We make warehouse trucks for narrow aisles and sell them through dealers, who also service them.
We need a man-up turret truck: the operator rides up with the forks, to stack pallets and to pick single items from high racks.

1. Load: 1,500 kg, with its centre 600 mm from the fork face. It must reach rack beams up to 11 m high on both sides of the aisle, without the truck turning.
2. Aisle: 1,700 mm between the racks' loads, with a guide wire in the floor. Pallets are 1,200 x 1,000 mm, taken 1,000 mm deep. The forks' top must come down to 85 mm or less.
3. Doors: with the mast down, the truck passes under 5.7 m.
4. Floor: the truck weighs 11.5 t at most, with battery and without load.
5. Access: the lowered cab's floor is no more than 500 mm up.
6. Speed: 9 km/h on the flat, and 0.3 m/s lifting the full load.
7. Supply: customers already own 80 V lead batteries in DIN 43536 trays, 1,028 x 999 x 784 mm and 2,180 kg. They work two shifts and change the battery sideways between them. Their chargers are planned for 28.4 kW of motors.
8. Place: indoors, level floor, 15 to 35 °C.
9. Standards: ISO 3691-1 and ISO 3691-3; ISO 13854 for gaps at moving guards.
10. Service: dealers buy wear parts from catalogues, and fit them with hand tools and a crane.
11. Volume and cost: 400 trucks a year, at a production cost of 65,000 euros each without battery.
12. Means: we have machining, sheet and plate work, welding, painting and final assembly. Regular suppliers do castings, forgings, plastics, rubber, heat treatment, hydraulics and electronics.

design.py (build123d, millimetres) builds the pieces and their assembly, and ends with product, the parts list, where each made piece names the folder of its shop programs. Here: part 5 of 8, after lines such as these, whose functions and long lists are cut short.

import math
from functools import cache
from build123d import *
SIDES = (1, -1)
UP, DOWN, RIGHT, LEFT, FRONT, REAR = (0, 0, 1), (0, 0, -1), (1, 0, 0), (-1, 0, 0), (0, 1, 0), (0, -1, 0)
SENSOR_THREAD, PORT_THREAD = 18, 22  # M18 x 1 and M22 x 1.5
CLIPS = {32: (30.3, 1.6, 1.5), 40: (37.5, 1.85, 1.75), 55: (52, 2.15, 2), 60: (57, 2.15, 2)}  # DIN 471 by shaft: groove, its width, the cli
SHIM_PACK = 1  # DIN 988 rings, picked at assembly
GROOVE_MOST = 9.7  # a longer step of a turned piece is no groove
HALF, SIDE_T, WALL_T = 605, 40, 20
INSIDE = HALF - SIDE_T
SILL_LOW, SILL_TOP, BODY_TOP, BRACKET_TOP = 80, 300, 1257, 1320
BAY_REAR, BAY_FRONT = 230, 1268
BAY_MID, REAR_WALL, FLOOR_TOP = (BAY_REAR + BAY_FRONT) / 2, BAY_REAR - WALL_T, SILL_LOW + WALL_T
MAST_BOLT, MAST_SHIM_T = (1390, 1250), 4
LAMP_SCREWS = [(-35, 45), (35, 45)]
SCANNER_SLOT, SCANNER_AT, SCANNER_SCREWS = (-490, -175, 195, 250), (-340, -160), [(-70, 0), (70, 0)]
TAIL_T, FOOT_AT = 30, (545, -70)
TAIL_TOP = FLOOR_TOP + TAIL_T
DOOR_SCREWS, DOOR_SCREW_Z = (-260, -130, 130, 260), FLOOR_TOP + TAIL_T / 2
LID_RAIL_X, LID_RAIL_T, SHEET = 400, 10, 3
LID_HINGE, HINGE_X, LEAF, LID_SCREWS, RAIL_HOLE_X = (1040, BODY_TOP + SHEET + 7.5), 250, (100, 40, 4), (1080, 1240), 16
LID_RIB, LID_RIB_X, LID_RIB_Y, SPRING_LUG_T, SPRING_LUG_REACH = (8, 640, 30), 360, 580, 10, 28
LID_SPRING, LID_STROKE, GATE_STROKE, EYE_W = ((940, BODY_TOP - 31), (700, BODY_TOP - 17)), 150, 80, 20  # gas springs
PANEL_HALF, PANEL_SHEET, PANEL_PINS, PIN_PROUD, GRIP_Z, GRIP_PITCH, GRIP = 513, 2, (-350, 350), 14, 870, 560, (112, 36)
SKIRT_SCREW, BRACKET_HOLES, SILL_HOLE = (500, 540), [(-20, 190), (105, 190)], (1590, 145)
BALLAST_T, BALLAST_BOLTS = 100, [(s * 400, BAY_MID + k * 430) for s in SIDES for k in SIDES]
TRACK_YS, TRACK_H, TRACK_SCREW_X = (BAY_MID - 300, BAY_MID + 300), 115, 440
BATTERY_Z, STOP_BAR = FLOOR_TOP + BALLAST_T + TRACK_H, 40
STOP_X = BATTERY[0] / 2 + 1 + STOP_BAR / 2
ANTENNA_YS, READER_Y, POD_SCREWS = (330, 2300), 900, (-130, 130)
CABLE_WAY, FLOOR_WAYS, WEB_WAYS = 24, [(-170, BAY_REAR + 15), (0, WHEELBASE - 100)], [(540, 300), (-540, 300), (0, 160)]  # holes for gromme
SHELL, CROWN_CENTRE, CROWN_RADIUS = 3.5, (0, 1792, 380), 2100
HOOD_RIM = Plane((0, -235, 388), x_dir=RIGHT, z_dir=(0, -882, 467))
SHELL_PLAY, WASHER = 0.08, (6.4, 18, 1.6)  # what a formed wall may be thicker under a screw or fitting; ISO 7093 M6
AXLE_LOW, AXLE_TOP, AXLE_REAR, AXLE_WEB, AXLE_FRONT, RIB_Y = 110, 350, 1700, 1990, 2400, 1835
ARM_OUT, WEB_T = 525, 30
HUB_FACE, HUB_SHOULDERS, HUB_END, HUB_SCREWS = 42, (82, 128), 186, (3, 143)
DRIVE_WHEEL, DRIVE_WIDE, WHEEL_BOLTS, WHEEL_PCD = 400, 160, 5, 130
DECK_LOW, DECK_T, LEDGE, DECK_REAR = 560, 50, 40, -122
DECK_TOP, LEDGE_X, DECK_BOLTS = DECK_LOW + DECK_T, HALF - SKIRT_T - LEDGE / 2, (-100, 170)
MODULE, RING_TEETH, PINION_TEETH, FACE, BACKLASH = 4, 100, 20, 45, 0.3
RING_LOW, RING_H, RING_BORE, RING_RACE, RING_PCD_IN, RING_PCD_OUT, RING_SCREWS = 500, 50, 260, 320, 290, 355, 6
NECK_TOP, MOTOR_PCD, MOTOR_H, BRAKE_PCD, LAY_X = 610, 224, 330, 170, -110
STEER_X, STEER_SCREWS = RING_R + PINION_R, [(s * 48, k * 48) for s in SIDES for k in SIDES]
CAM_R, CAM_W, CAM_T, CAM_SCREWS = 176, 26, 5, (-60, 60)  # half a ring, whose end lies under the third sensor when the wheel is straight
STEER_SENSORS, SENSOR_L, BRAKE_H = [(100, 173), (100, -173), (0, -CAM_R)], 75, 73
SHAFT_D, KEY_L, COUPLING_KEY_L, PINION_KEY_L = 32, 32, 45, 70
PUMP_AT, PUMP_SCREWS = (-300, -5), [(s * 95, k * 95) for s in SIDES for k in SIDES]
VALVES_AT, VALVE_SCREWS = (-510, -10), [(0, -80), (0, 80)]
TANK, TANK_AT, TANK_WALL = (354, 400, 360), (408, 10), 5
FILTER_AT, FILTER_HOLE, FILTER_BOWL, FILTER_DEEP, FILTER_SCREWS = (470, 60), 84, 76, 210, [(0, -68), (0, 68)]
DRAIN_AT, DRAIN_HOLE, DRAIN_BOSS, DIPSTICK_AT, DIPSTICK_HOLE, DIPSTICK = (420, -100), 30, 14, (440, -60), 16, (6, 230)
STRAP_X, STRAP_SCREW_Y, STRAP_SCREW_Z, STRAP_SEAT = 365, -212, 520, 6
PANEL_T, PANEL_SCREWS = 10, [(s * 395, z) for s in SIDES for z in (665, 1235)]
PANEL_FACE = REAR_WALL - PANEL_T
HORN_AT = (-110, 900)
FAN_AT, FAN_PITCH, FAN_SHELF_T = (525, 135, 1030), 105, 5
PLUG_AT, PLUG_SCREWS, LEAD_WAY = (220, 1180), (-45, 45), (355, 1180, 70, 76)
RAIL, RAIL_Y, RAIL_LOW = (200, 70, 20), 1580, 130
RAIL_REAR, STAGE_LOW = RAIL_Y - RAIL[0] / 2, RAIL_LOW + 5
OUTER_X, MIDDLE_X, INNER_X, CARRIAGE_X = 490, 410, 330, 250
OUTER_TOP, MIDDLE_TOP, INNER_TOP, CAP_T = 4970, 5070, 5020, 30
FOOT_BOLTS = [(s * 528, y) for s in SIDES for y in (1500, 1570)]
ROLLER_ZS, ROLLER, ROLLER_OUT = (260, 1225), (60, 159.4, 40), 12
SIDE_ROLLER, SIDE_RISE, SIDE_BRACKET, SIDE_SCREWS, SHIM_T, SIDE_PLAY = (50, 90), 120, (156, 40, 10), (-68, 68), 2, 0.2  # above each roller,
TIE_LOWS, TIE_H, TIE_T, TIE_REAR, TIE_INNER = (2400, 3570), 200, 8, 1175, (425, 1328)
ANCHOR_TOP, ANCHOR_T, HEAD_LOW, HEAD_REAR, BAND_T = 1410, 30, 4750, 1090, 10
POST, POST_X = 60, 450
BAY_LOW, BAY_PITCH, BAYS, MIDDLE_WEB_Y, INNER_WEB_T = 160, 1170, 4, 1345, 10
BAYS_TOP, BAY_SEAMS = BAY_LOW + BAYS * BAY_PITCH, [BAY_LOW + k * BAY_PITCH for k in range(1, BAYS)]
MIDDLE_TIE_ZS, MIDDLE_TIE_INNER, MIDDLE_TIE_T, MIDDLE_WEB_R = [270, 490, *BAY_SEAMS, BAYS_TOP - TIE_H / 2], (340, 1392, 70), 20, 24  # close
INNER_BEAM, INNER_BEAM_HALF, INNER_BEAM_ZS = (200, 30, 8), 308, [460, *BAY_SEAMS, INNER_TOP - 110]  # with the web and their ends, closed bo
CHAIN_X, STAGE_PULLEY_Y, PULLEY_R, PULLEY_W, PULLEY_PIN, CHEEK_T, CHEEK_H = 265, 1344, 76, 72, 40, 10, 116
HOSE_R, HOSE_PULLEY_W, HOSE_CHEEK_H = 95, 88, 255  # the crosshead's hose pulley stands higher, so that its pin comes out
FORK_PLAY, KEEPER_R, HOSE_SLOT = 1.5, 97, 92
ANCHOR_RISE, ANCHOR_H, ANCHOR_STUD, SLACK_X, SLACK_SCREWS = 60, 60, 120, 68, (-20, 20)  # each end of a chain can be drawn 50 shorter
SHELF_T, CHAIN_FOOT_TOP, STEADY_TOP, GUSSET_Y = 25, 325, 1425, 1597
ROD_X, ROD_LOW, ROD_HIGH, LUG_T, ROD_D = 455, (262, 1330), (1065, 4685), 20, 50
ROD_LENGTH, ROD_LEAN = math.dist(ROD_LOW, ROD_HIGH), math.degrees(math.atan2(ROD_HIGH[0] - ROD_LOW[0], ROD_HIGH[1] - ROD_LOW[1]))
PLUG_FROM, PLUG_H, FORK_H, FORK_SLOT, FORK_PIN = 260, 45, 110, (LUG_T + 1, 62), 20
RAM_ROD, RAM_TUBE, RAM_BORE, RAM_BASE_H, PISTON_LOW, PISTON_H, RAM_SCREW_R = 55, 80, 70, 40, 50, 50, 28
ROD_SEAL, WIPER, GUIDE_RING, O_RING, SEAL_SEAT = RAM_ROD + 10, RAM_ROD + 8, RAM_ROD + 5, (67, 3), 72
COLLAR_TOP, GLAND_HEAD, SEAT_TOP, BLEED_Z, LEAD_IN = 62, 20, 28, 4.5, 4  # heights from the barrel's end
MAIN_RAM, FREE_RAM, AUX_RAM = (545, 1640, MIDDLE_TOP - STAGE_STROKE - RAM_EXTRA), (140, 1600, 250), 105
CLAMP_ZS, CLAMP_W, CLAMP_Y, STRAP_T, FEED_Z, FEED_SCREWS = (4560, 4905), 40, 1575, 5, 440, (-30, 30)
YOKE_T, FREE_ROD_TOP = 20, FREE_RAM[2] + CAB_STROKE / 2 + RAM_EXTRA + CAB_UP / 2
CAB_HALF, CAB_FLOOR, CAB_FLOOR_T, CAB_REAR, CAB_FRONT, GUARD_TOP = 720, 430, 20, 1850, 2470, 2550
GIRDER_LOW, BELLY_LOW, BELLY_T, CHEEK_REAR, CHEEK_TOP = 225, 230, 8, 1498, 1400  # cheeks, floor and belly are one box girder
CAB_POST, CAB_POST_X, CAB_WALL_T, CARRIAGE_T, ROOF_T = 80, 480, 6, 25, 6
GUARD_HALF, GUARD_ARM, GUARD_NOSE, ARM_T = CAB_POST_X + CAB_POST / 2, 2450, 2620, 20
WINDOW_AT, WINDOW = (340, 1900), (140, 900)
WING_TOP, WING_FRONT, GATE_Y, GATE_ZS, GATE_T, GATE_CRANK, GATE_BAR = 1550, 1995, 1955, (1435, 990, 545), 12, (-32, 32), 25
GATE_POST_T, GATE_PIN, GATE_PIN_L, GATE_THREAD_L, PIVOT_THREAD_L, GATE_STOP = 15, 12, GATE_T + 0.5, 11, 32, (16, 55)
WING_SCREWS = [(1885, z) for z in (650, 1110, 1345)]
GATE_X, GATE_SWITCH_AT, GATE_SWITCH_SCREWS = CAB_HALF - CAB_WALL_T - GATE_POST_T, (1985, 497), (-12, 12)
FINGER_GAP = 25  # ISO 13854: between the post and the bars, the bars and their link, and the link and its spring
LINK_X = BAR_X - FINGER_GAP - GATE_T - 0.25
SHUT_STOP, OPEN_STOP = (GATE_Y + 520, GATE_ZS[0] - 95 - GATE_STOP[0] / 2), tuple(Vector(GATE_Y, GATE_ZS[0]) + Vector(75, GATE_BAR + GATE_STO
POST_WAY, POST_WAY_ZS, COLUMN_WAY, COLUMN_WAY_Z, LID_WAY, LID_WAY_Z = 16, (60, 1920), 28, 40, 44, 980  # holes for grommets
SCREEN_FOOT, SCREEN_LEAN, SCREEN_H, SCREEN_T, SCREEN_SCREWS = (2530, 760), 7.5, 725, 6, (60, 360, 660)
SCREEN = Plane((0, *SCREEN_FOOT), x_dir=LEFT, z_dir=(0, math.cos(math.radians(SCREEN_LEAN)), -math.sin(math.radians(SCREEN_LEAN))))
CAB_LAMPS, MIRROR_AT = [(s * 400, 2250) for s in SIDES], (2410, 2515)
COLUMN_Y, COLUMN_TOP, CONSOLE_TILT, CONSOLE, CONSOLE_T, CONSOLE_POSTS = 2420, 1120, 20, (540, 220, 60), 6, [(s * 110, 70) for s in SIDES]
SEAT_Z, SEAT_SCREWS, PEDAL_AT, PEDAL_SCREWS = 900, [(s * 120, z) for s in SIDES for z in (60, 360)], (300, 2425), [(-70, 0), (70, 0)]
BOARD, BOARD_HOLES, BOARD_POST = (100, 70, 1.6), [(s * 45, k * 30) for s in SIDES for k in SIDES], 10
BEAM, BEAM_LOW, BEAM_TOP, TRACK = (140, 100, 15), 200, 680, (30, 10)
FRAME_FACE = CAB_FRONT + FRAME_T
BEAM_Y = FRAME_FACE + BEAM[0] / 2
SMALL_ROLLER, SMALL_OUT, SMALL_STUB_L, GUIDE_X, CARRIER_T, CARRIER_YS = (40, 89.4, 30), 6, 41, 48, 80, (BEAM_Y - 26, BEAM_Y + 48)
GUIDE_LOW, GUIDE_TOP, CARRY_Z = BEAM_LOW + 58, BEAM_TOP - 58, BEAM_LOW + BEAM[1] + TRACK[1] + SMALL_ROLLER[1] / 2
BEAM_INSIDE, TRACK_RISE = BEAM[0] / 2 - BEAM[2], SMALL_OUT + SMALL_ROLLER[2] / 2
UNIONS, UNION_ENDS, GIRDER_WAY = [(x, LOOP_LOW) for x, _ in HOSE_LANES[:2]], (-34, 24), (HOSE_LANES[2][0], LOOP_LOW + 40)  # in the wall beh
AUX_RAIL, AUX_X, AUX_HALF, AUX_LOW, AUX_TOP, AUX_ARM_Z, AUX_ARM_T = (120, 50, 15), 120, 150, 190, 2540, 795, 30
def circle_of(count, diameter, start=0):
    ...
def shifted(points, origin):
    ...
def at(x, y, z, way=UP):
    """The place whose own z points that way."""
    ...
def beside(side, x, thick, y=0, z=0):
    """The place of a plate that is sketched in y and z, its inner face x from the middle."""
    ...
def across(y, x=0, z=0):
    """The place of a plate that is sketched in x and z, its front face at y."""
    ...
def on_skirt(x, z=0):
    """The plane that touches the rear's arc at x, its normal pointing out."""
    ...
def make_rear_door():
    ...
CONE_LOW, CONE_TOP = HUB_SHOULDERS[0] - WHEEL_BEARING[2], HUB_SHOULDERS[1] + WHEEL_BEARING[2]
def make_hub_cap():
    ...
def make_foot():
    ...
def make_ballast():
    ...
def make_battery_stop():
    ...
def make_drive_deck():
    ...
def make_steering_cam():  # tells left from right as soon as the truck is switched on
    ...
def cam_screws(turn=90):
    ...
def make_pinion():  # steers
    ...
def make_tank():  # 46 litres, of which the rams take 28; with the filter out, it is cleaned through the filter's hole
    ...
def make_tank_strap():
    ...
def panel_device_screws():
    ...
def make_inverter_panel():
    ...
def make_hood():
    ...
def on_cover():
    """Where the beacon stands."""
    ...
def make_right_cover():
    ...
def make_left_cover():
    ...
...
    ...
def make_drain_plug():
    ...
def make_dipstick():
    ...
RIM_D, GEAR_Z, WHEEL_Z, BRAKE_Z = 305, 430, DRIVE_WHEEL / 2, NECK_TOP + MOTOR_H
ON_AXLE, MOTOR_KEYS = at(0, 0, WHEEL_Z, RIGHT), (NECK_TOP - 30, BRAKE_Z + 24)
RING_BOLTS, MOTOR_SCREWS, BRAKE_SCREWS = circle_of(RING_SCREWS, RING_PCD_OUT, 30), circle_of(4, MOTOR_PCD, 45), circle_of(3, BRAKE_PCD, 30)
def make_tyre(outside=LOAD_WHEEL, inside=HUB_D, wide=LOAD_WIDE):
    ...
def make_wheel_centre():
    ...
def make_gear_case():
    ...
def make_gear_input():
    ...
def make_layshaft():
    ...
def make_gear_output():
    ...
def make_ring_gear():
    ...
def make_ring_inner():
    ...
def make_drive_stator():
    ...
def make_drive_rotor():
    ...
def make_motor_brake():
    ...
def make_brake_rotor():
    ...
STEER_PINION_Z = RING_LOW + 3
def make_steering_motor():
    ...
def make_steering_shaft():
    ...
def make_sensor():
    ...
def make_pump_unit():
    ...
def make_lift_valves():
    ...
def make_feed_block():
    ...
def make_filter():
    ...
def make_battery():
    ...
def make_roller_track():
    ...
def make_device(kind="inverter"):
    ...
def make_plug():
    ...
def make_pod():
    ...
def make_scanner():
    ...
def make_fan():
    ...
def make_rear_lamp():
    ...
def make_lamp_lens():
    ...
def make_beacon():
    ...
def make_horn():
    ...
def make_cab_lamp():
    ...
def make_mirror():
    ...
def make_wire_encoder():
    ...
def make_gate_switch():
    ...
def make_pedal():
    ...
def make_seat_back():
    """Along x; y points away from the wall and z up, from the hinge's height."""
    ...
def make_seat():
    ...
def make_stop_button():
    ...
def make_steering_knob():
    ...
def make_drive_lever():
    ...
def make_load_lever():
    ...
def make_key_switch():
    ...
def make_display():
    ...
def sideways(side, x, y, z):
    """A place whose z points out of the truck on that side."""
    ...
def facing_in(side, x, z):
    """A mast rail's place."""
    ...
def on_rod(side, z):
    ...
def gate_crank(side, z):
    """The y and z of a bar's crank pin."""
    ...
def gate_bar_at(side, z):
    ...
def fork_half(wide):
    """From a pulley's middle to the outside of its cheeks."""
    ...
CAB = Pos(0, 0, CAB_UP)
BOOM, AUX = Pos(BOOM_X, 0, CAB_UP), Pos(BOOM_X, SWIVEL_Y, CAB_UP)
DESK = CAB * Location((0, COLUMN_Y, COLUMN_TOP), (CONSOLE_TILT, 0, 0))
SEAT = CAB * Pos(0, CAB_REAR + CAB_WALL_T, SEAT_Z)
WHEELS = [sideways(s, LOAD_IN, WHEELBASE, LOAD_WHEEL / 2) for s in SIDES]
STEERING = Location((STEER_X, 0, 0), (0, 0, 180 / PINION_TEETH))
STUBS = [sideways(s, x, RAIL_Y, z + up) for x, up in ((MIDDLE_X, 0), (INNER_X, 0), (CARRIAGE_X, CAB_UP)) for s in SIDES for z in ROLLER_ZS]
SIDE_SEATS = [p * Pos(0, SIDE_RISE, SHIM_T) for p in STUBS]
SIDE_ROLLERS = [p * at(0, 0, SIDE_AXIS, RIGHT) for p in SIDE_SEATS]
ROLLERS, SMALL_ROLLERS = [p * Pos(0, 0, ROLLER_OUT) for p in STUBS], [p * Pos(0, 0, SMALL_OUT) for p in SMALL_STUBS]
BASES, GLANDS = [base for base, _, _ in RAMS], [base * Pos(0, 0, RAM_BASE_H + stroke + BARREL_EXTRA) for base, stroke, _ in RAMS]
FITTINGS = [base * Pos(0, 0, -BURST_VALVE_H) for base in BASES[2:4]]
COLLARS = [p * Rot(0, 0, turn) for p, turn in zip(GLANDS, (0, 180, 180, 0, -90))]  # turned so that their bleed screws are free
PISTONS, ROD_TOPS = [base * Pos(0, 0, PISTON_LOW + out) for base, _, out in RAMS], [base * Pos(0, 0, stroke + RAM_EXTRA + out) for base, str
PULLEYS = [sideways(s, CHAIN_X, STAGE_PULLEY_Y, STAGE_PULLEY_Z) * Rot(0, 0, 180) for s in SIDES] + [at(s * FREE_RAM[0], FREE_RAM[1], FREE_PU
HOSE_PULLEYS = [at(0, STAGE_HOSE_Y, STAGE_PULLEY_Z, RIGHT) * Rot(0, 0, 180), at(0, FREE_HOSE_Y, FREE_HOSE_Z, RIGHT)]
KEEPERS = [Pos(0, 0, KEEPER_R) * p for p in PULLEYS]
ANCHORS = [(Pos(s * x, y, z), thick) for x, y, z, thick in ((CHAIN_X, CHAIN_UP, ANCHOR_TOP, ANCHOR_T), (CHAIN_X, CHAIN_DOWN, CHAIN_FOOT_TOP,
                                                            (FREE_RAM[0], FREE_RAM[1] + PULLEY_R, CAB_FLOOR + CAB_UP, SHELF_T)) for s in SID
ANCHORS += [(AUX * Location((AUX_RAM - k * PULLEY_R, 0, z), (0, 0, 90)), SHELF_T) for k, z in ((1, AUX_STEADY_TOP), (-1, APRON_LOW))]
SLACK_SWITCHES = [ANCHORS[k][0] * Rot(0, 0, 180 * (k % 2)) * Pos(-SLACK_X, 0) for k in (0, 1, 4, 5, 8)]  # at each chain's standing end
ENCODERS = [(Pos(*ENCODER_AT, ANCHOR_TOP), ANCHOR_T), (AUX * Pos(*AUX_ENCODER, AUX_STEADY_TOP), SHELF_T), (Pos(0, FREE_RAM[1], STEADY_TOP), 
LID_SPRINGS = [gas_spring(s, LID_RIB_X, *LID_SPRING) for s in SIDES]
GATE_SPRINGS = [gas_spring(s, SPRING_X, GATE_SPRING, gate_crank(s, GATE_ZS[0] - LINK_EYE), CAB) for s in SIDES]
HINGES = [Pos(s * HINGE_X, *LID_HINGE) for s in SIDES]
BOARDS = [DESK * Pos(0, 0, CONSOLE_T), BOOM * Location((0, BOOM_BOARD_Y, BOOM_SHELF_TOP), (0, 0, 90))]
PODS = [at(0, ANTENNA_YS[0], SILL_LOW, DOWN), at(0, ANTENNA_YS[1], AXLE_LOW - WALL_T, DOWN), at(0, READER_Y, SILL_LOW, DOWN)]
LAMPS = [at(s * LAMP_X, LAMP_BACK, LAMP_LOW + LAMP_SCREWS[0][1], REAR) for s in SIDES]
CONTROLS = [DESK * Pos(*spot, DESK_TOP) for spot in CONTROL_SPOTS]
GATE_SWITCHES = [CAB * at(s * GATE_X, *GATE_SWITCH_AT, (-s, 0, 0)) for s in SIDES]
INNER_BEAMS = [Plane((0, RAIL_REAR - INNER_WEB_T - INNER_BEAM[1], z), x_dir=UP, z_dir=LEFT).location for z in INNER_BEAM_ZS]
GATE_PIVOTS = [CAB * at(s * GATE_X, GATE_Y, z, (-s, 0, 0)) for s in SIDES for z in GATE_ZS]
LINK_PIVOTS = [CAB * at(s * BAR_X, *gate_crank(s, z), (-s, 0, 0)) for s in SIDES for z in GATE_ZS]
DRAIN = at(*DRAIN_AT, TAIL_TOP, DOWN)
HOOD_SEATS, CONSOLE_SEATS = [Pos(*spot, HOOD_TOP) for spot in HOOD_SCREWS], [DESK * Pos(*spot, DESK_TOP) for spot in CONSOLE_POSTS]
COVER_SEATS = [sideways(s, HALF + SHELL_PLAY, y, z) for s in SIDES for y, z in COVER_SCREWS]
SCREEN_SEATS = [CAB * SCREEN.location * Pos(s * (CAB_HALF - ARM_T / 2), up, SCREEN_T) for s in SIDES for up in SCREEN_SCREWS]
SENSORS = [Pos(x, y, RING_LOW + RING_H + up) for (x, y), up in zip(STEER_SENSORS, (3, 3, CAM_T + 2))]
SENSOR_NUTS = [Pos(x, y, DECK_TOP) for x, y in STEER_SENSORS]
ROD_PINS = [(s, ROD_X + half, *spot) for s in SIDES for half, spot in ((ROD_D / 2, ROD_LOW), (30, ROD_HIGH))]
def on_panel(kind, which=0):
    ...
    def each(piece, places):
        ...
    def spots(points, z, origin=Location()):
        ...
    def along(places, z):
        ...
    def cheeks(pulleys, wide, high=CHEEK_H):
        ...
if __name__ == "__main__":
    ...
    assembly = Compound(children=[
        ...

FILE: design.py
        *each(make_shaft_nut(), [wheel * Pos(0, 0, CONE_TOP) for wheel in WHEELS]),  # Axle nut
        *each(make_hub_cap(), [wheel * Pos(0, 0, HUB_END) for wheel in WHEELS]),  # Hub cap
        *each(make_button_screw(6, 12), [p for wheel in WHEELS for p in spots(circle_of(*HUB_SCREWS), HUB_END + SHEET, wheel)]),  # Hub cap screw
        *each(make_foot(), [Pos(s * FOOT_AT[0], FOOT_AT[1]) for s in SIDES]),  # Foot
        *each(make_nut(24, high=12), [Pos(s * FOOT_AT[0], FOOT_AT[1], FLOOR_TOP - 12) for s in SIDES]),  # Foot nut
        Pos(0, 0, FLOOR_TOP) * make_ballast(),  # Ballast-1
        *each(make_bolt(16, 120), spots(BALLAST_BOLTS, FLOOR_TOP + BALLAST_T)),  # Ballast bolt
        *each(make_roller_track(), [Pos(0, y, FLOOR_TOP + BALLAST_T) for y in TRACK_YS]),  # Roller track
        *each(make_cap_screw(10, 25), [Pos(s * TRACK_SCREW_X, y + s * 60, FLOOR_TOP + BALLAST_T + 8) for s in SIDES for y in TRACK_YS]),  # Track screw
        Pos(0, BAY_MID, BATTERY_Z) * make_battery(),  # Battery-1
        *each(make_battery_stop(), [Pos(s * STOP_X, y, BATTERY_Z) for s in SIDES for y in TRACK_YS]),  # Battery stop
        *each(make_cap_screw(12, 90), [Pos(s * STOP_X, y, BATTERY_Z + 70) for s in SIDES for y in TRACK_YS]),  # Stop screw
        at(PLUG_AT[0], BAY_REAR, PLUG_AT[1], FRONT) * make_plug(),  # Battery plug-1
        *each(make_cap_screw(6, 20), [at(PLUG_AT[0] + x, BAY_REAR + 8, PLUG_AT[1], FRONT) for x in PLUG_SCREWS]),  # Plug screw
        *each(make_edge_guard(), [across(BAY_REAR), across(BAY_FRONT + WALL_T)]),  # Edge guard

        *each(make_grommet(CABLE_WAY, WALL_T, 14), [Pos(*spot, z) for spot, z in zip(FLOOR_WAYS, (FLOOR_TOP, AXLE_LOW))]),  # Floor grommet
        *each(make_grommet(CABLE_WAY, WEB_T, 14), [at(x, AXLE_WEB, z, REAR) for x, z in WEB_WAYS]),  # Web grommet
        *each(make_pod(), PODS[:2]),  # Wire antenna
        PODS[2] * make_pod(),  # Transponder reader-1
        *each(make_cap_screw(8, 20), [pod * Pos(x, 0, 8) for pod in PODS for x in POD_SCREWS]),  # Antenna screw
        Pos(*SCANNER_AT, TAIL_TOP) * make_scanner(),  # Scanner-1
        *each(make_cap_screw(8, 25), spots(shifted(SCANNER_SCREWS, SCANNER_AT), TAIL_TOP + 8)),  # Scanner screw
        Pos(*TANK_AT, TAIL_TOP) * make_tank(),  # Tank-1
        Plane.YZ.offset(STRAP_X).location * make_tank_strap(),  # Tank strap-1
        *each(make_cap_screw(8, 20), [Pos(STRAP_X, STRAP_SCREW_Y, TAIL_TOP + SHEET), at(STRAP_X, REAR_WALL - SHEET, STRAP_SCREW_Z, REAR)]),  # Strap screw
        Pos(*FILTER_AT, TAIL_TOP + TANK[2]) * make_grommet(FILTER_HOLE, TANK_WALL, FILTER_BOWL - 1.6),  # Tank seal-1
        DRAIN * make_drain_boss(),  # Drain boss-1
        DRAIN * Pos(0, 0, DRAIN_BOSS) * make_drain_plug(),  # Drain plug-1
        Pos(*DIPSTICK_AT, TAIL_TOP + TANK[2]) * make_grommet(DIPSTICK_HOLE, TANK_WALL, DIPSTICK[0] - 1.2),  # Dipstick seal-1
        Pos(*DIPSTICK_AT, DECK_TOP) * make_dipstick(),  # Dipstick-1
        Pos(*FILTER_AT, DECK_TOP) * make_filter(),  # Oil filter-1
        *each(make_cap_screw(8, 25), spots(shifted(FILTER_SCREWS, FILTER_AT), DECK_TOP + 10)),  # Filter screw
        Pos(0, 0, DECK_LOW) * make_drive_deck(),  # Drive deck-1
        *each(make_bolt(16, 80), [Pos(s * LEDGE_X, y, DECK_TOP) for s in SIDES for y in DECK_BOLTS]),  # Deck bolt
        Pos() * make_ring_inner(),  # Slewing ring-1
        Pos() * make_ring_gear(),  # Ring gear-1
        *each(make_cap_screw(12, 70), spots(circle_of(RING_SCREWS, RING_PCD_IN, 30), DECK_TOP)),  # Slewing ring screw
        *each(make_cap_screw(12, 50), spots(RING_BOLTS, RING_LOW + RING_H - 15)),  # Ring gear screw
        Location((0, 0, RING_LOW + RING_H), (0, 0, -90)) * make_steering_cam(),  # Steering cam-1
        *each(make_sunk_screw(6, 12), spots(cam_screws(0), RING_LOW + RING_H + CAM_T)),  # Cam screw
        Pos() * make_gear_case(),  # Gear case-1
        Pos() * make_gear_input(),  # Input pinion-1
        Pos(LAY_X, 0) * make_layshaft(),  # Layshaft-1
        ON_AXLE * make_gear_output(),  # Wheel shaft-1
        ON_AXLE * make_wheel_centre(),  # Drive wheel centre-1
        ON_AXLE * Pos(0, 0, -DRIVE_WIDE / 2) * make_tyre(DRIVE_WHEEL, RIM_D, DRIVE_WIDE),  # Drive tyre-1
        *each(make_bolt(16, 35), spots(circle_of(WHEEL_BOLTS, WHEEL_PCD), 10, ON_AXLE)),  # Wheel bolt
        Pos() * make_drive_stator(),  # Drive stator-1
        Pos() * make_drive_rotor(),  # Drive rotor-1
        *each(make_cap_screw(10, 35), spots(MOTOR_SCREWS, NECK_TOP + 15)),  # Motor screw
        Pos(0, 0, BRAKE_Z) * make_motor_brake(),  # Motor brake-1
        Pos(0, 0, BRAKE_Z) * make_brake_rotor(),  # Brake rotor-1
        *each(make_cap_screw(8, 90), spots(BRAKE_SCREWS, BRAKE_Z + BRAKE_H)),  # Brake screw
        Pos(STEER_X, 0) * make_steering_motor(),  # Steering motor-1
        STEERING * make_steering_shaft(),  # Steering shaft-1
        *each(make_cap_screw(10, 35), spots(shifted(STEER_SCREWS, (STEER_X, 0)), DECK_TOP + 12)),  # Steering motor screw
        STEERING * Pos(0, 0, STEER_PINION_Z) * make_pinion(),  # Pinion-1
        STEERING * Pos(0, 0, STEER_PINION_Z - CLIPS[SHAFT_D][2]) * make_circlip(SHAFT_D),  # Pinion circlip-1
        *each(make_key(), [*[key_seat(z).location for z in MOTOR_KEYS], STEERING * key_seat(STEER_PINION_Z + FACE / 2).location]),  # Key
        *each(make_sensor(), SENSORS),  # Angle sensor
        *each(make_nut(SENSOR_THREAD, 24, 4), SENSOR_NUTS),  # Sensor nut
        Pos(*PUMP_AT, DECK_TOP) * make_pump_unit(),  # Pump unit-1
        *each(make_cap_screw(12, 40), spots(shifted(PUMP_SCREWS, PUMP_AT), DECK_TOP + 15)),  # Pump screw
        Pos(*VALVES_AT, DECK_TOP) * make_lift_valves(),  # Lift valves-1
        *each(make_cap_screw(8, 30), spots(shifted(VALVE_SCREWS, VALVES_AT), DECK_TOP + 12)),  # Valve screw
        across(REAR_WALL) * make_inverter_panel(),  # Inverter panel-1
        *each(make_cap_screw(8, 25), [at(x, PANEL_FACE, z, REAR) for x, z in PANEL_SCREWS]),  # Panel screw
        *each(make_device(), [on_panel("inverter", k) for k in (0, 1)]),  # Inverter
        on_panel("steering") * make_device("steering"),  # Steering inverter-1
        on_panel("contactor") * make_device("contactor"),  # Contactor-1
        on_panel("fuse") * make_device("fuse"),  # Main fuse-1
        on_panel("converter") * make_device("converter"),  # Converter-1
        on_panel("computer") * make_device("computer"),  # Computer-1
        on_panel("branch") * make_device("branch"),  # Steering fuse-1
        on_panel("branch", 1) * make_device("branch"),  # Converter fuse-1
        on_panel("safety") * make_device("safety"),  # Safety relay-1
        on_panel("precharge") * make_device("precharge"),  # Pre-charge unit-1
        at(HORN_AT[0], PANEL_FACE, HORN_AT[1], REAR) * make_horn(),  # Horn-1
        *each(make_cap_screw(6, 16), [at(x, PANEL_FACE - 8, z, REAR) for x, z in panel_device_screws()]),  # Device screw
        *each(make_fan(), [Pos(s * FAN_AT[0], FAN_AT[1], FAN_AT[2] + FAN_SHELF_T) for s in SIDES]),  # Fan
        *each(make_cap_screw(4, 45), [Pos(s * FAN_AT[0] + k * FAN_PITCH / 2, FAN_AT[1] + k * FAN_PITCH / 2, FAN_AT[2] + FAN_SHELF_T + 38) for s in SIDES for k in SIDES]),  # Fan screw
        *each(make_rear_lamp(), LAMPS),  # Rear lamp
        *each(make_lamp_lens(), LAMPS),  # Lamp lens
        *each(make_cap_screw(6, 16), [lamp * at(u, 0, -FAN_SHELF_T, DOWN) for lamp in LAMPS for u, _ in LAMP_SCREWS]),  # Lamp screw
        Pos() * make_rear_door(),  # Rear door-1
        *each(make_button_screw(8, 30), [on_skirt(x, DOOR_SCREW_Z).location for x in DOOR_SCREWS]),  # Door screw
        on_skirt(*SKIRT_SCREW).location * make_button_screw(8, 16),  # Skirt screw-1
        HOOD_RIM.location * make_hood(),  # Hood-1
        *each(make_button_screw(6, 16), along(HOOD_SEATS, WASHER[2])),  # Hood screw
        *each(ring(*WASHER), HOOD_SEATS + COVER_SEATS + CONSOLE_SEATS + SCREEN_SEATS),  # Large washer
        Pos() * make_right_cover(),  # Right cover-1
        Pos() * make_left_cover(),  # Left cover-1
        *each(make_button_screw(6, 12), along(COVER_SEATS, WASHER[2])),  # Cover screw
        on_cover() * Pos(0, 0, SHELL_PLAY) * make_beacon(),  # Beacon-1
        on_cover() * at(0, 0, -SHELL, DOWN) * make_nut(12),  # Beacon nut-1
        *each(make_dowel(10, 36), [Pos(s * (HALF - SIDE_T / 2), BAY_MID + y, SILL_TOP + PIN_PROUD - 36) for s in SIDES for y in PANEL_PINS]),  # Panel pin
        *each(make_dowel(10, LID_RAIL_T + PIN_PROUD), [Pos(s * (LID_RAIL_X + RAIL_HOLE_X), BAY_MID + y, BODY_TOP - LID_RAIL_T) for s in SIDES for y in PANEL_PINS]),  # Panel top pin
        *each(make_battery_panel(), [Location((0, BAY_MID, 0), (0, 0, 90 - 90 * s)) for s in SIDES]),  # Battery panel
        *each(make_grip(), [sideways(s, HALF, BAY_MID + k * GRIP_PITCH / 2, GRIP_Z) for s in SIDES for k in SIDES]),  # Panel grip
        Pos(0, BAY_MID, BODY_TOP) * make_battery_lid(),  # Battery lid-1
        *each(make_lid_rib(), [Pos(s * (LID_RIB_X + LID_RIB[0] / 2), LID_RIB_Y, BODY_TOP - LID_RIB[2]) for s in SIDES]),  # Lid rib
        Pos(0, 0, BODY_TOP) * make_lid_strip(),  # Lid strip-1
        *each(make_hinge_leaf(), HINGES),  # Hinge leaf
        *each(make_hinge_leaf(False), HINGES),  # Hinge flap
        *each(make_button_screw(6, 12), [Pos(s * (LID_RAIL_X - RAIL_HOLE_X), y, BODY_TOP + SHEET) for s in SIDES for y in LID_SCREWS]),  # Lid screw
        *each(make_spring_tube(LID_STROKE), [spring[0] for spring in LID_SPRINGS]),  # Lid spring tube
        *each(make_spring_rod(LID_STROKE), [spring[1] for spring in LID_SPRINGS]),  # Lid spring rod
        *each(make_shoulder_screw((6, 8), (8, EYE_W + 0.5)), [p for spring in LID_SPRINGS + GATE_SPRINGS for p in spring[2:]]),  # Spring screw

        *each(make_outer_rail(), [facing_in(s, OUTER_X, RAIL_LOW) for s in SIDES]),  # Outer rail
        Pos(0, 0, AXLE_LOW) * make_mast_foot(),  # Mast foot-1
        *each(make_bolt(20, 40), spots(FOOT_BOLTS, RAIL_LOW)),  # Mast foot bolt
        *each(make_tie_plate(), [Pos(0, 0, z + up) for z in TIE_LOWS for up in (0, TIE_H - TIE_T)]),  # Tie plate
        *each(make_tie_band(), [Pos(0, 0, z + TIE_T) for z in TIE_LOWS]),  # Tie band
        *each(make_tie_liner(), [Pos(0, 0, z + TIE_T) for z in TIE_LOWS]),  # Tie liner
        Pos(0, 0, ANCHOR_TOP - ANCHOR_T) * make_anchor_plate(),  # Anchor plate-1
        Pos() * make_anchor_band(),  # Anchor band-1
        *each(make_mast_boss(), [sideways(s, OUTER_X + BAND_T, *MAST_BOLT) for s in SIDES]),  # Mast boss
        *each(make_mast_shim(), [beside(s, INSIDE - MAST_SHIM_T, MAST_SHIM_T, *MAST_BOLT) for s in SIDES]),  # Mast shim
        *each(make_thick_washer(), [*[sideways(s, HALF, *MAST_BOLT) for s in SIDES], AUX * Pos(0, 0, AUX_ARM_Z + AUX_ARM_T)]),  # Thick washer
        *each(make_bolt(20, 90), [sideways(s, HALF + 8, *MAST_BOLT) for s in SIDES]),  # Mast bolt
        *each(make_mast_post(), [Pos(s * POST_X, TIE_REAR - POST / 2, ANCHOR_TOP) for s in SIDES]),  # Mast post
        Pos() * make_head_band(),  # Head band-1
        Pos(0, 0, HEAD_LOW) * make_head_floor(),  # Head floor-1
        Pos(0, 0, OUTER_TOP - TIE_T) * make_head_flange(),  # Head flange-1
        *each(make_mast_lug(), [beside(s, ROD_X - LUG_T / 2, LUG_T) for s in SIDES]),  # Mast lug
        *each(make_ram_seat(), [Location((s * MAIN_RAM[0], MAIN_RAM[1], MAIN_RAM[2] - SHELF_T), (0, 0, 90 - 90 * s)) for s in SIDES]),  # Ram seat
        *each(make_gusset(), [Location((s * OUTER_X, GUSSET_Y, MAIN_RAM[2] - SHELF_T), (0, 0, 90 - 90 * s)) * across(BAND_T / 2) for s in SIDES]),  # Gusset
        *each(make_clamp_block(), [Location((s * MAIN_RAM[0], MAIN_RAM[1], z), (0, 90 - 90 * s, 0)) * Pos(0, 0, -WALL_T / 2) for s in SIDES for z in CLAMP_ZS]),  # Clamp block
        *each(make_ram_strap(), [Location((s * MAIN_RAM[0], MAIN_RAM[1], z), (0, 90 - 90 * s, 0)) for s in SIDES for z in CLAMP_ZS]),  # Ram strap
        *each(make_cap_screw(10, 25), [sideways(s, MAIN_RAM[0] + RAM_TUBE / 2 + STRAP_T, CLAMP_Y, z) for s in SIDES for z in CLAMP_ZS]),  # Ram strap screw
        *each(make_cap_screw(10, 25), [at(s * (OUTER_X - RAIL[2] / 2), RAIL_REAR + RAIL[0] + STRAP_T, z, FRONT) for s in SIDES for z in CLAMP_ZS]),  # Ram strap screw
        *each(make_feed_block(), [sideways(s, OUTER_X, MAIN_RAM[1] - 8, FEED_Z) for s in SIDES]),  # Feed block
        *each(make_cap_screw(8, 25), [sideways(s, OUTER_X + 12, MAIN_RAM[1] - 8, FEED_Z + z) for s in SIDES for z in FEED_SCREWS]),  # Feed block screw
        *each(make_rod_adjuster(), [on_rod(s, 0) for s in SIDES]),  # Rod adjuster
        *each(make_nut(24, high=12), [on_rod(s, PLUG_FROM - 12) for s in SIDES]),  # Rod nut
        *each(make_rod_plug(), [on_rod(s, PLUG_FROM) for s in SIDES]),  # Rod plug
        *each(make_rod_tube(), [on_rod(s, PLUG_FROM + PLUG_H) for s in SIDES]),  # Rod tube
        *each(make_rod_fork(), [on_rod(s, ROD_LENGTH) for s in SIDES]),  # Rod fork
        *each(make_bolt(20, 80), [sideways(*pin) for pin in ROD_PINS[::2]]),  # Rod bolt
        *each(make_bolt(20, 90), [sideways(*pin) for pin in ROD_PINS[1::2]]),  # Rod fork bolt
        *each(make_lock_nut(), [at(s * (2 * ROD_X - x), y, z, (-s, 0, 0)) for s, x, y, z in ROD_PINS]),  # Rod bolt nut
        *each(make_middle_rail(), [facing_in(s, MIDDLE_X, STAGE_LOW) for s in SIDES]),  # Middle rail
        Pos(0, 0, BAY_LOW) * make_middle_foot_web(),  # Middle foot web-1
        *each(make_middle_web(), [Pos(0, 0, z) for z in BAY_SEAMS[:-1]]),  # Middle web
        Pos(0, 0, BAY_SEAMS[-1]) * make_middle_top_web(),  # Middle top web-1
        *each(make_middle_tie_plate(), [Pos(0, 0, z + up) for z in MIDDLE_TIE_ZS for up in (-TIE_H / 2, TIE_H / 2 - MIDDLE_TIE_T)]),  # Middle tie plate
        *each(make_middle_liner(), [Pos(0, 0, z - TIE_H / 2 + MIDDLE_TIE_T) for z in MIDDLE_TIE_ZS]),  # Middle liner
        Pos(0, 0, BAYS_TOP) * make_cap_band(),  # Cap band-1
        Pos(0, 0, MIDDLE_TOP) * make_mast_cap(),  # Mast cap-1
        *each(make_inner_rail(), [facing_in(s, INNER_X, BAY_LOW) for s in SIDES]),  # Inner rail
        across(RAIL_REAR, 0, BAY_LOW) * make_inner_foot_web(),  # Inner foot web-1
        *each(make_inner_web(), [across(RAIL_REAR, 0, z) for z in BAY_SEAMS[:-1]]),  # Inner web
        across(RAIL_REAR, 0, BAY_SEAMS[-1]) * make_inner_top_web(),  # Inner top web-1
        across(RAIL_REAR, 0, BAYS_TOP) * make_inner_head(),  # Inner head-1
        *each(make_inner_beam(), INNER_BEAMS),  # Inner beam
        *each(make_inner_beam_end(), [p * Pos(0, 0, z) for p in INNER_BEAMS for z in (INNER_BEAM_HALF, -INNER_BEAM_HALF - INNER_BEAM[2])]),  # Inner beam end
        Pos(0, 0, CHAIN_FOOT_TOP - SHELF_T) * make_chain_foot(),  # Chain foot-1
        Pos(0, 0, FREE_RAM[2] - SHELF_T) * make_free_ram_seat(),  # Free ram seat-1
        Pos(0, 0, STEADY_TOP - SHELF_T) * make_free_ram_steady(),  # Free ram steady-1
        *each(make_ram_rib(), [beside(s, FREE_RAM[0] + 45, BAND_T) for s in SIDES]),  # Ram rib
        Pos(0, FREE_RAM[1], FREE_ROD_TOP) * make_crosshead(),  # Crosshead-1
        *each(make_roller_stub(), STUBS),  # Roller stub
        *each(make_inner_ring(), ROLLERS),  # Mast roller ring
        *each(make_roller(), ROLLERS),  # Mast roller
        *each(make_circlip(ROLLER[0]), along(ROLLERS, ROLLER[2])),  # Roller circlip
        *each(make_roller_shim(), along(SIDE_SEATS, -SHIM_T)),  # Roller shim
        *each(make_side_bracket(), SIDE_SEATS),  # Side roller bracket
        *each(make_side_roller(), SIDE_ROLLERS),  # Side roller
        *each(make_cap_screw(8, 25), [p * Pos(u, 0, SIDE_BRACKET[2]) for p in SIDE_SEATS for u in SIDE_SCREWS]),  # Side roller screw
        *each(make_pulley_cheek(), cheeks(HOSE_PULLEYS[:1], HOSE_PULLEY_W) + cheeks(PULLEYS, PULLEY_W)),  # Pulley cheek
        *each(make_hose_cheek(), cheeks(HOSE_PULLEYS[1:], HOSE_PULLEY_W, HOSE_CHEEK_H)),  # Hose cheek
        *each(make_inner_ring(PULLEY), along(PULLEYS, -PULLEY_W / 2)),  # Pulley ring
        *each(make_pulley(), along(PULLEYS, -PULLEY_W / 2)),  # Pulley
        *each(make_pulley_pin(), along(PULLEYS, -fork_half(PULLEY_W))),  # Pulley pin
        *each(make_inner_ring(HOSE_PULLEY), along(HOSE_PULLEYS, -HOSE_PULLEY_W / 2)),  # Hose pulley ring
        *each(make_hose_pulley(), along(HOSE_PULLEYS, -HOSE_PULLEY_W / 2)),  # Hose pulley
        *each(make_hose_pin(), along(HOSE_PULLEYS, -fork_half(HOSE_PULLEY_W))),  # Hose pin
        *each(ring(PULLEY_PIN, 50, SHIM_PACK), along(PULLEYS, fork_half(PULLEY_W)) + along(HOSE_PULLEYS, fork_half(HOSE_PULLEY_W))),  # Pulley shim
        *each(make_circlip(), along(PULLEYS, fork_half(PULLEY_W) + SHIM_PACK) + along(HOSE_PULLEYS, fork_half(HOSE_PULLEY_W) + SHIM_PACK)),  # Pulley circlip
        *each(ring(10.5, 14, PULLEY_W + FORK_PLAY), along(KEEPERS, CHEEK_T - fork_half(PULLEY_W))),  # Chain keeper
        *each(make_cap_screw(10, 110), [p * at(0, 0, -fork_half(PULLEY_W), DOWN) for p in KEEPERS]),  # Keeper screw
        *each(make_nut(10), along(KEEPERS, fork_half(PULLEY_W))),  # Keeper nut
        *each(make_chain_anchor(), [p for p, _ in ANCHORS]),  # Chain anchor
        *each(make_leaf_chain(), [p for p, _ in ANCHORS]),  # Leaf chain
        *each(make_lock_nut(), [p * at(0, 0, -thick, DOWN) for p, thick in ANCHORS]),  # Anchor nut
        *each(make_nut(20, high=10), [p for p, _ in ANCHORS]),  # Anchor jam nut
        *each(make_slack_switch(), SLACK_SWITCHES),  # Slack chain switch
        *each(make_cap_screw(6, 20), [p * Pos(0, v, 6) for p in SLACK_SWITCHES for v in SLACK_SCREWS]),  # Slack switch screw
        *each(make_wire_encoder(), [p for p, _ in ENCODERS]),  # Height encoder
        *each(make_nut(10), [p * at(0, 0, -thick, DOWN) for p, thick in ENCODERS]),  # Encoder nut
        *each(make_ram_base(), BASES),  # Ram base
        *each(make_burst_valve(), BASES),  # Burst valve
        FITTINGS[0] * make_fitting(LEFT, FRONT),  # Ram tee-1
        FITTINGS[1] * make_fitting(FRONT),  # Ram elbow-1
        *each(make_cap_screw(10, 40), [p * at(0, s * RAM_SCREW_R, -SHELF_T, DOWN) for p in BASES[:4] for s in SIDES]),  # Ram screw
        *each(make_cap_screw(10, 45), [BASES[4] * at(0, s * RAM_SCREW_R, -AUX_ARM_T, DOWN) for s in SIDES]),  # Aux ram screw
        *each(make_mast_barrel(), [p * Pos(0, 0, RAM_BASE_H) for p in BASES[:2]]),  # Mast barrel
        *each(make_cab_barrel(), [p * Pos(0, 0, RAM_BASE_H) for p in BASES[2:4]]),  # Cab barrel
        BASES[4] * Pos(0, 0, RAM_BASE_H) * make_aux_barrel(),  # Aux barrel-1
        *each(make_ram_collar(), COLLARS),  # Ram collar
        *each(make_nipple(), [p * at(RAM_COLLAR["outside"][0][0] / 2, 0, BLEED_Z, RIGHT) for p in COLLARS]),  # Bleed screw
        *each(make_ram_gland(), GLANDS),  # Ram gland
        *each(make_o_ring(), along(GLANDS, O_RING_Z + 2)),  # Gland O-ring
        *each(ring(O_RING[0] + 0.2, SEAL_SEAT, 1.4), along(GLANDS, O_RING_Z + 4.1)),  # Back-up ring
        *each(ring(RAM_ROD + 0.1, GUIDE_RING, GROOVE_MOST - 0.2), along(GLANDS, GUIDE_RING_Z + 0.1)),  # Guide ring
        *each(make_lip_seal(RAM_ROD - 1.4, ROD_SEAL, 7), along(GLANDS, COLLAR_TOP + 1)),  # Rod seal
        *each(make_lip_seal(RAM_ROD - 1, WIPER, 7), [p * at(0, 0, GLAND_TOP, DOWN) for p in GLANDS]),  # Wiper
        *each(make_ram_piston(), PISTONS),  # Ram piston

        *each(make_cap_screw(16, 60), [p * at(0, 0, 18, DOWN) for p in PISTONS]),  # Piston screw
        *each(make_mast_ram_rod(), [p * Pos(0, 0, PISTON_H) for p in PISTONS[:2]]),  # Mast ram rod
        *each(make_cab_ram_rod(), [p * Pos(0, 0, PISTON_H) for p in PISTONS[2:4]]),  # Cab ram rod
        PISTONS[4] * Pos(0, 0, PISTON_H) * make_aux_ram_rod(),  # Aux ram rod-1
        *each(make_bolt(20, 60), [p * Pos(0, 0, thick) for p, thick in zip(ROD_TOPS, [CAP_T] * 2 + [YOKE_T] * 3)]),  # Ram rod bolt

        CAB * Pos(0, 0, CAB_FLOOR - CAB_FLOOR_T) * make_cab_floor(),  # Cab floor-1
        *each(make_cab_cheek(), [CAB * beside(s, CARRIAGE_X - CARRIAGE_T, CARRIAGE_T) for s in SIDES]),  # Cab cheek
        *each(make_cab_knee(), [CAB * beside(s, CARRIAGE_X - CARRIAGE_T, CARRIAGE_T) for s in SIDES]),  # Cab knee
        CAB * Pos(0, 0, BELLY_LOW) * make_cab_belly(),  # Cab belly-1
        CAB * across(CAB_REAR + BAND_T) * make_cab_diaphragm(),  # Cab diaphragm-1
        *each(make_union(), [CAB * at(x, CAB_REAR, z, REAR) for x, z in UNIONS]),  # Hose union
        *each(make_nut(PORT_THREAD, 27, 8), [CAB * at(x, CAB_REAR + BAND_T, z, FRONT) for x, z in UNIONS]),  # Union nut
        CAB * at(GIRDER_WAY[0], CAB_REAR, GIRDER_WAY[1], REAR) * make_grommet(CABLE_WAY, BAND_T, 14),  # Girder grommet-1
        CAB * Pos(0, 0, ROLLER_ZS[1] + SIDE_RISE - SHELF_T / 2) * make_cab_tie(),  # Cab tie-1
        CAB * Pos(0, 0, CAB_FLOOR - SHELF_T) * make_cab_anchor_bar(),  # Cab anchor bar-1
        CAB * across(CAB_REAR + CAB_WALL_T) * make_cab_back(),  # Cab back-1
        *each(make_cab_window(), [CAB * across(CAB_REAR, s * WINDOW_AT[0], WINDOW_AT[1]) for s in SIDES]),  # Cab window
        *each(make_cab_post(), [CAB * Pos(s * CAB_POST_X, CAB_REAR + CAB_POST / 2, CAB_FLOOR) for s in SIDES]),  # Cab post
        *each(make_grommet(POST_WAY, 4, 7), [CAB * at(s * CAB_POST_X, CAB_REAR + CAB_POST, CAB_FLOOR + z, FRONT) for s in SIDES for z in POST_WAY_ZS]),  # Post grommet
        CAB * at(0, CAB_REAR + CAB_POST / 2, GUARD_TOP - ROOF_T - CAB_POST / 2, RIGHT) * make_guard_beam(),  # Guard beam-1
        *each(make_guard_arm(), [CAB * beside(s, GUARD_HALF - ARM_T, ARM_T) for s in SIDES]),  # Guard arm
        CAB * Pos(0, GUARD_NOSE - BOW_RADIUS, GUARD_TOP - ROOF_T) * make_guard_bow(),  # Guard bow-1
        CAB * Pos(0, 0, GUARD_TOP - ROOF_T) * make_guard_roof(),  # Guard roof-1
        *each(make_cab_lamp(), spots(CAB_LAMPS, GUARD_TOP - ROOF_T, CAB)),  # Cab lamp
        *each(make_button_screw(6, 20), [CAB * Pos(x, y + v, GUARD_TOP) for x, y in CAB_LAMPS for v in POD_SCREWS]),  # Cab lamp screw
        *each(make_mirror(), [CAB * sideways(s, GUARD_HALF, *MIRROR_AT) for s in SIDES]),  # Mirror
        CAB * make_right_wing(),  # Right wing-1
        CAB * make_left_wing(),  # Left wing-1
        *each(make_button_screw(6, 8), [CAB * sideways(s, CAB_HALF, *spot) for s in SIDES for spot in WING_SCREWS]),  # Wing screw
        *each(make_gate_post(), [CAB * beside(s, GATE_X, GATE_POST_T) for s in SIDES]),  # Gate post
        *each(make_gate_switch(), GATE_SWITCHES),  # Gate switch
        *each(make_cap_screw(4, 45), [switch * Pos(0, v, FINGER_GAP + GATE_T) for switch in GATE_SWITCHES for v in GATE_SWITCH_SCREWS]),  # Gate switch screw
        *each(make_gate_rail(), [gate_bar_at(s, GATE_ZS[0]) for s in SIDES]),  # Gate rail
        *each(make_gate_bar(), [gate_bar_at(s, z) for s in SIDES for z in GATE_ZS[1:]]),  # Gate bar
        *each(make_gate_link(), [CAB * beside(s, LINK_X, GATE_T, *gate_crank(s, GATE_ZS[0])) for s in SIDES]),  # Gate link
        *each(make_spacer_bolt(10, PIVOT_THREAD_L), GATE_PIVOTS),  # Gate spacer
        *each(make_shoulder_screw(), along(GATE_PIVOTS, FINGER_GAP)),  # Gate pivot
        *each(make_nut(10), [CAB * sideways(s, CAB_HALF, GATE_Y, z) for s in SIDES for z in GATE_ZS]),  # Gate pivot nut
        *each(make_spring_tube(), [spring[0] for spring in GATE_SPRINGS]),  # Gate spring tube
        *each(make_spring_rod(), [spring[1] for spring in GATE_SPRINGS]),  # Gate spring rod
        *each(make_spacer_bolt(), LINK_PIVOTS),  # Link spacer
        *each(make_shoulder_screw(), along(LINK_PIVOTS, FINGER_GAP)),  # Link pivot
        *each(make_spacer_bolt(6, 10), [spring[3] * Pos(0, 0, -FINGER_GAP) for spring in GATE_SPRINGS]),  # Spring spacer
        *each(make_dowel(*GATE_STOP), [CAB * sideways(s, GATE_X + GATE_POST_T - GATE_STOP[1], *spot) for s in SIDES for spot in (SHUT_STOP, OPEN_STOP)]),  # Gate stop
        *each(make_front_post(), [CAB * beside(s, CAB_HALF - ARM_T, ARM_T) for s in SIDES]),  # Front post
        CAB * SCREEN.location * at(0, SCREEN_H - 25, -28, RIGHT) * make_front_rail(),  # Front rail-1
        CAB * SCREEN.location * make_front_screen(),  # Front screen-1
        *each(make_button_screw(6, 20), along(SCREEN_SEATS, WASHER[2])),  # Screen screw
        CAB * Pos(0, 0, CAB_FLOOR) * make_floor_mat(),  # Floor mat-1
        CAB * Pos(*PEDAL_AT, CAB_FLOOR) * make_pedal(),  # Pedal-1
        *each(make_cap_screw(6, 20), spots(shifted(PEDAL_SCREWS, PEDAL_AT), CAB_FLOOR + 8, CAB)),  # Pedal screw
        SEAT * make_seat_back(),  # Seat back-1
        SEAT * make_seat(),  # Seat-1
        *each(make_button_screw(8, 16), [SEAT * at(x, -CAB_WALL_T, z, REAR) for x, z in SEAT_SCREWS]),  # Seat screw
        CAB * Pos(0, COLUMN_Y, CAB_FLOOR) * make_console_column(),  # Console column-1
        CAB * at(0, COLUMN_Y - POST / 2, CAB_FLOOR + COLUMN_WAY_Z, REAR) * make_grommet(COLUMN_WAY, 5, 18),  # Column grommet-1
        DESK * make_console_plate(),  # Console plate-1
        *each(make_standoff(6, CONSOLE[2]), spots(CONSOLE_POSTS, CONSOLE_T, DESK)),  # Console post
        DESK * make_console_shell(),  # Console shell-1
        *each(make_button_screw(6, 12), along(CONSOLE_SEATS, WASHER[2])),  # Console screw
        CONTROLS[0] * make_steering_knob(),  # Steering knob-1
        CONTROLS[1] * make_drive_lever(),  # Drive lever-1
        CONTROLS[2] * make_stop_button(),  # Stop button-1
        CONTROLS[3] * make_key_switch(),  # Key switch-1
        CONTROLS[4] * make_display(),  # Display-1
        CONTROLS[5] * make_load_lever(),  # Load lever-1
        *each(make_nut(PORT_THREAD, 27, 4), [p * at(0, 0, -SHELL - SHELL_PLAY, DOWN) for p in CONTROLS]),  # Control nut
        *each(make_standoff(), [p for board in BOARDS for p in spots(BOARD_HOLES, 0, board)]),  # Board post
        *each(make_module_board(), [board * Pos(0, 0, BOARD_POST) for board in BOARDS]),  # Module board
        *each(make_cap_screw(3, 6), [p for board in BOARDS for p in spots(BOARD_HOLES, BOARD_POST + BOARD[2], board)]),  # Board screw

        CAB * across(FRAME_FACE) * make_frame_back(),  # Frame back-1
        *each(make_frame_beam(), [CAB * Location((0, BEAM_Y, z), (0, turn, 0)) * Plane.YZ.location for z, turn in ((BEAM_LOW, 0), (BEAM_TOP, 180))]),  # Frame beam
        *each(make_track_strip(), [CAB * across(BEAM_Y + y, 0, z) for z in (GUIDE_LOW - TRACK_RISE, GUIDE_TOP + TRACK_RISE) for y in (TRACK[1] - BEAM_INSIDE, BEAM_INSIDE)]),  # Track strip
        CAB * Pos(0, CARRIER_YS[1] + SMALL_ROLLER[2] / 2 - 2, BEAM_LOW + BEAM[1]) * make_track_strip(),  # Track strip
        CAB * Pos(0, 0, BEAM_LOW + BEAM[1]) * make_chain_tray(),  # Chain tray-1
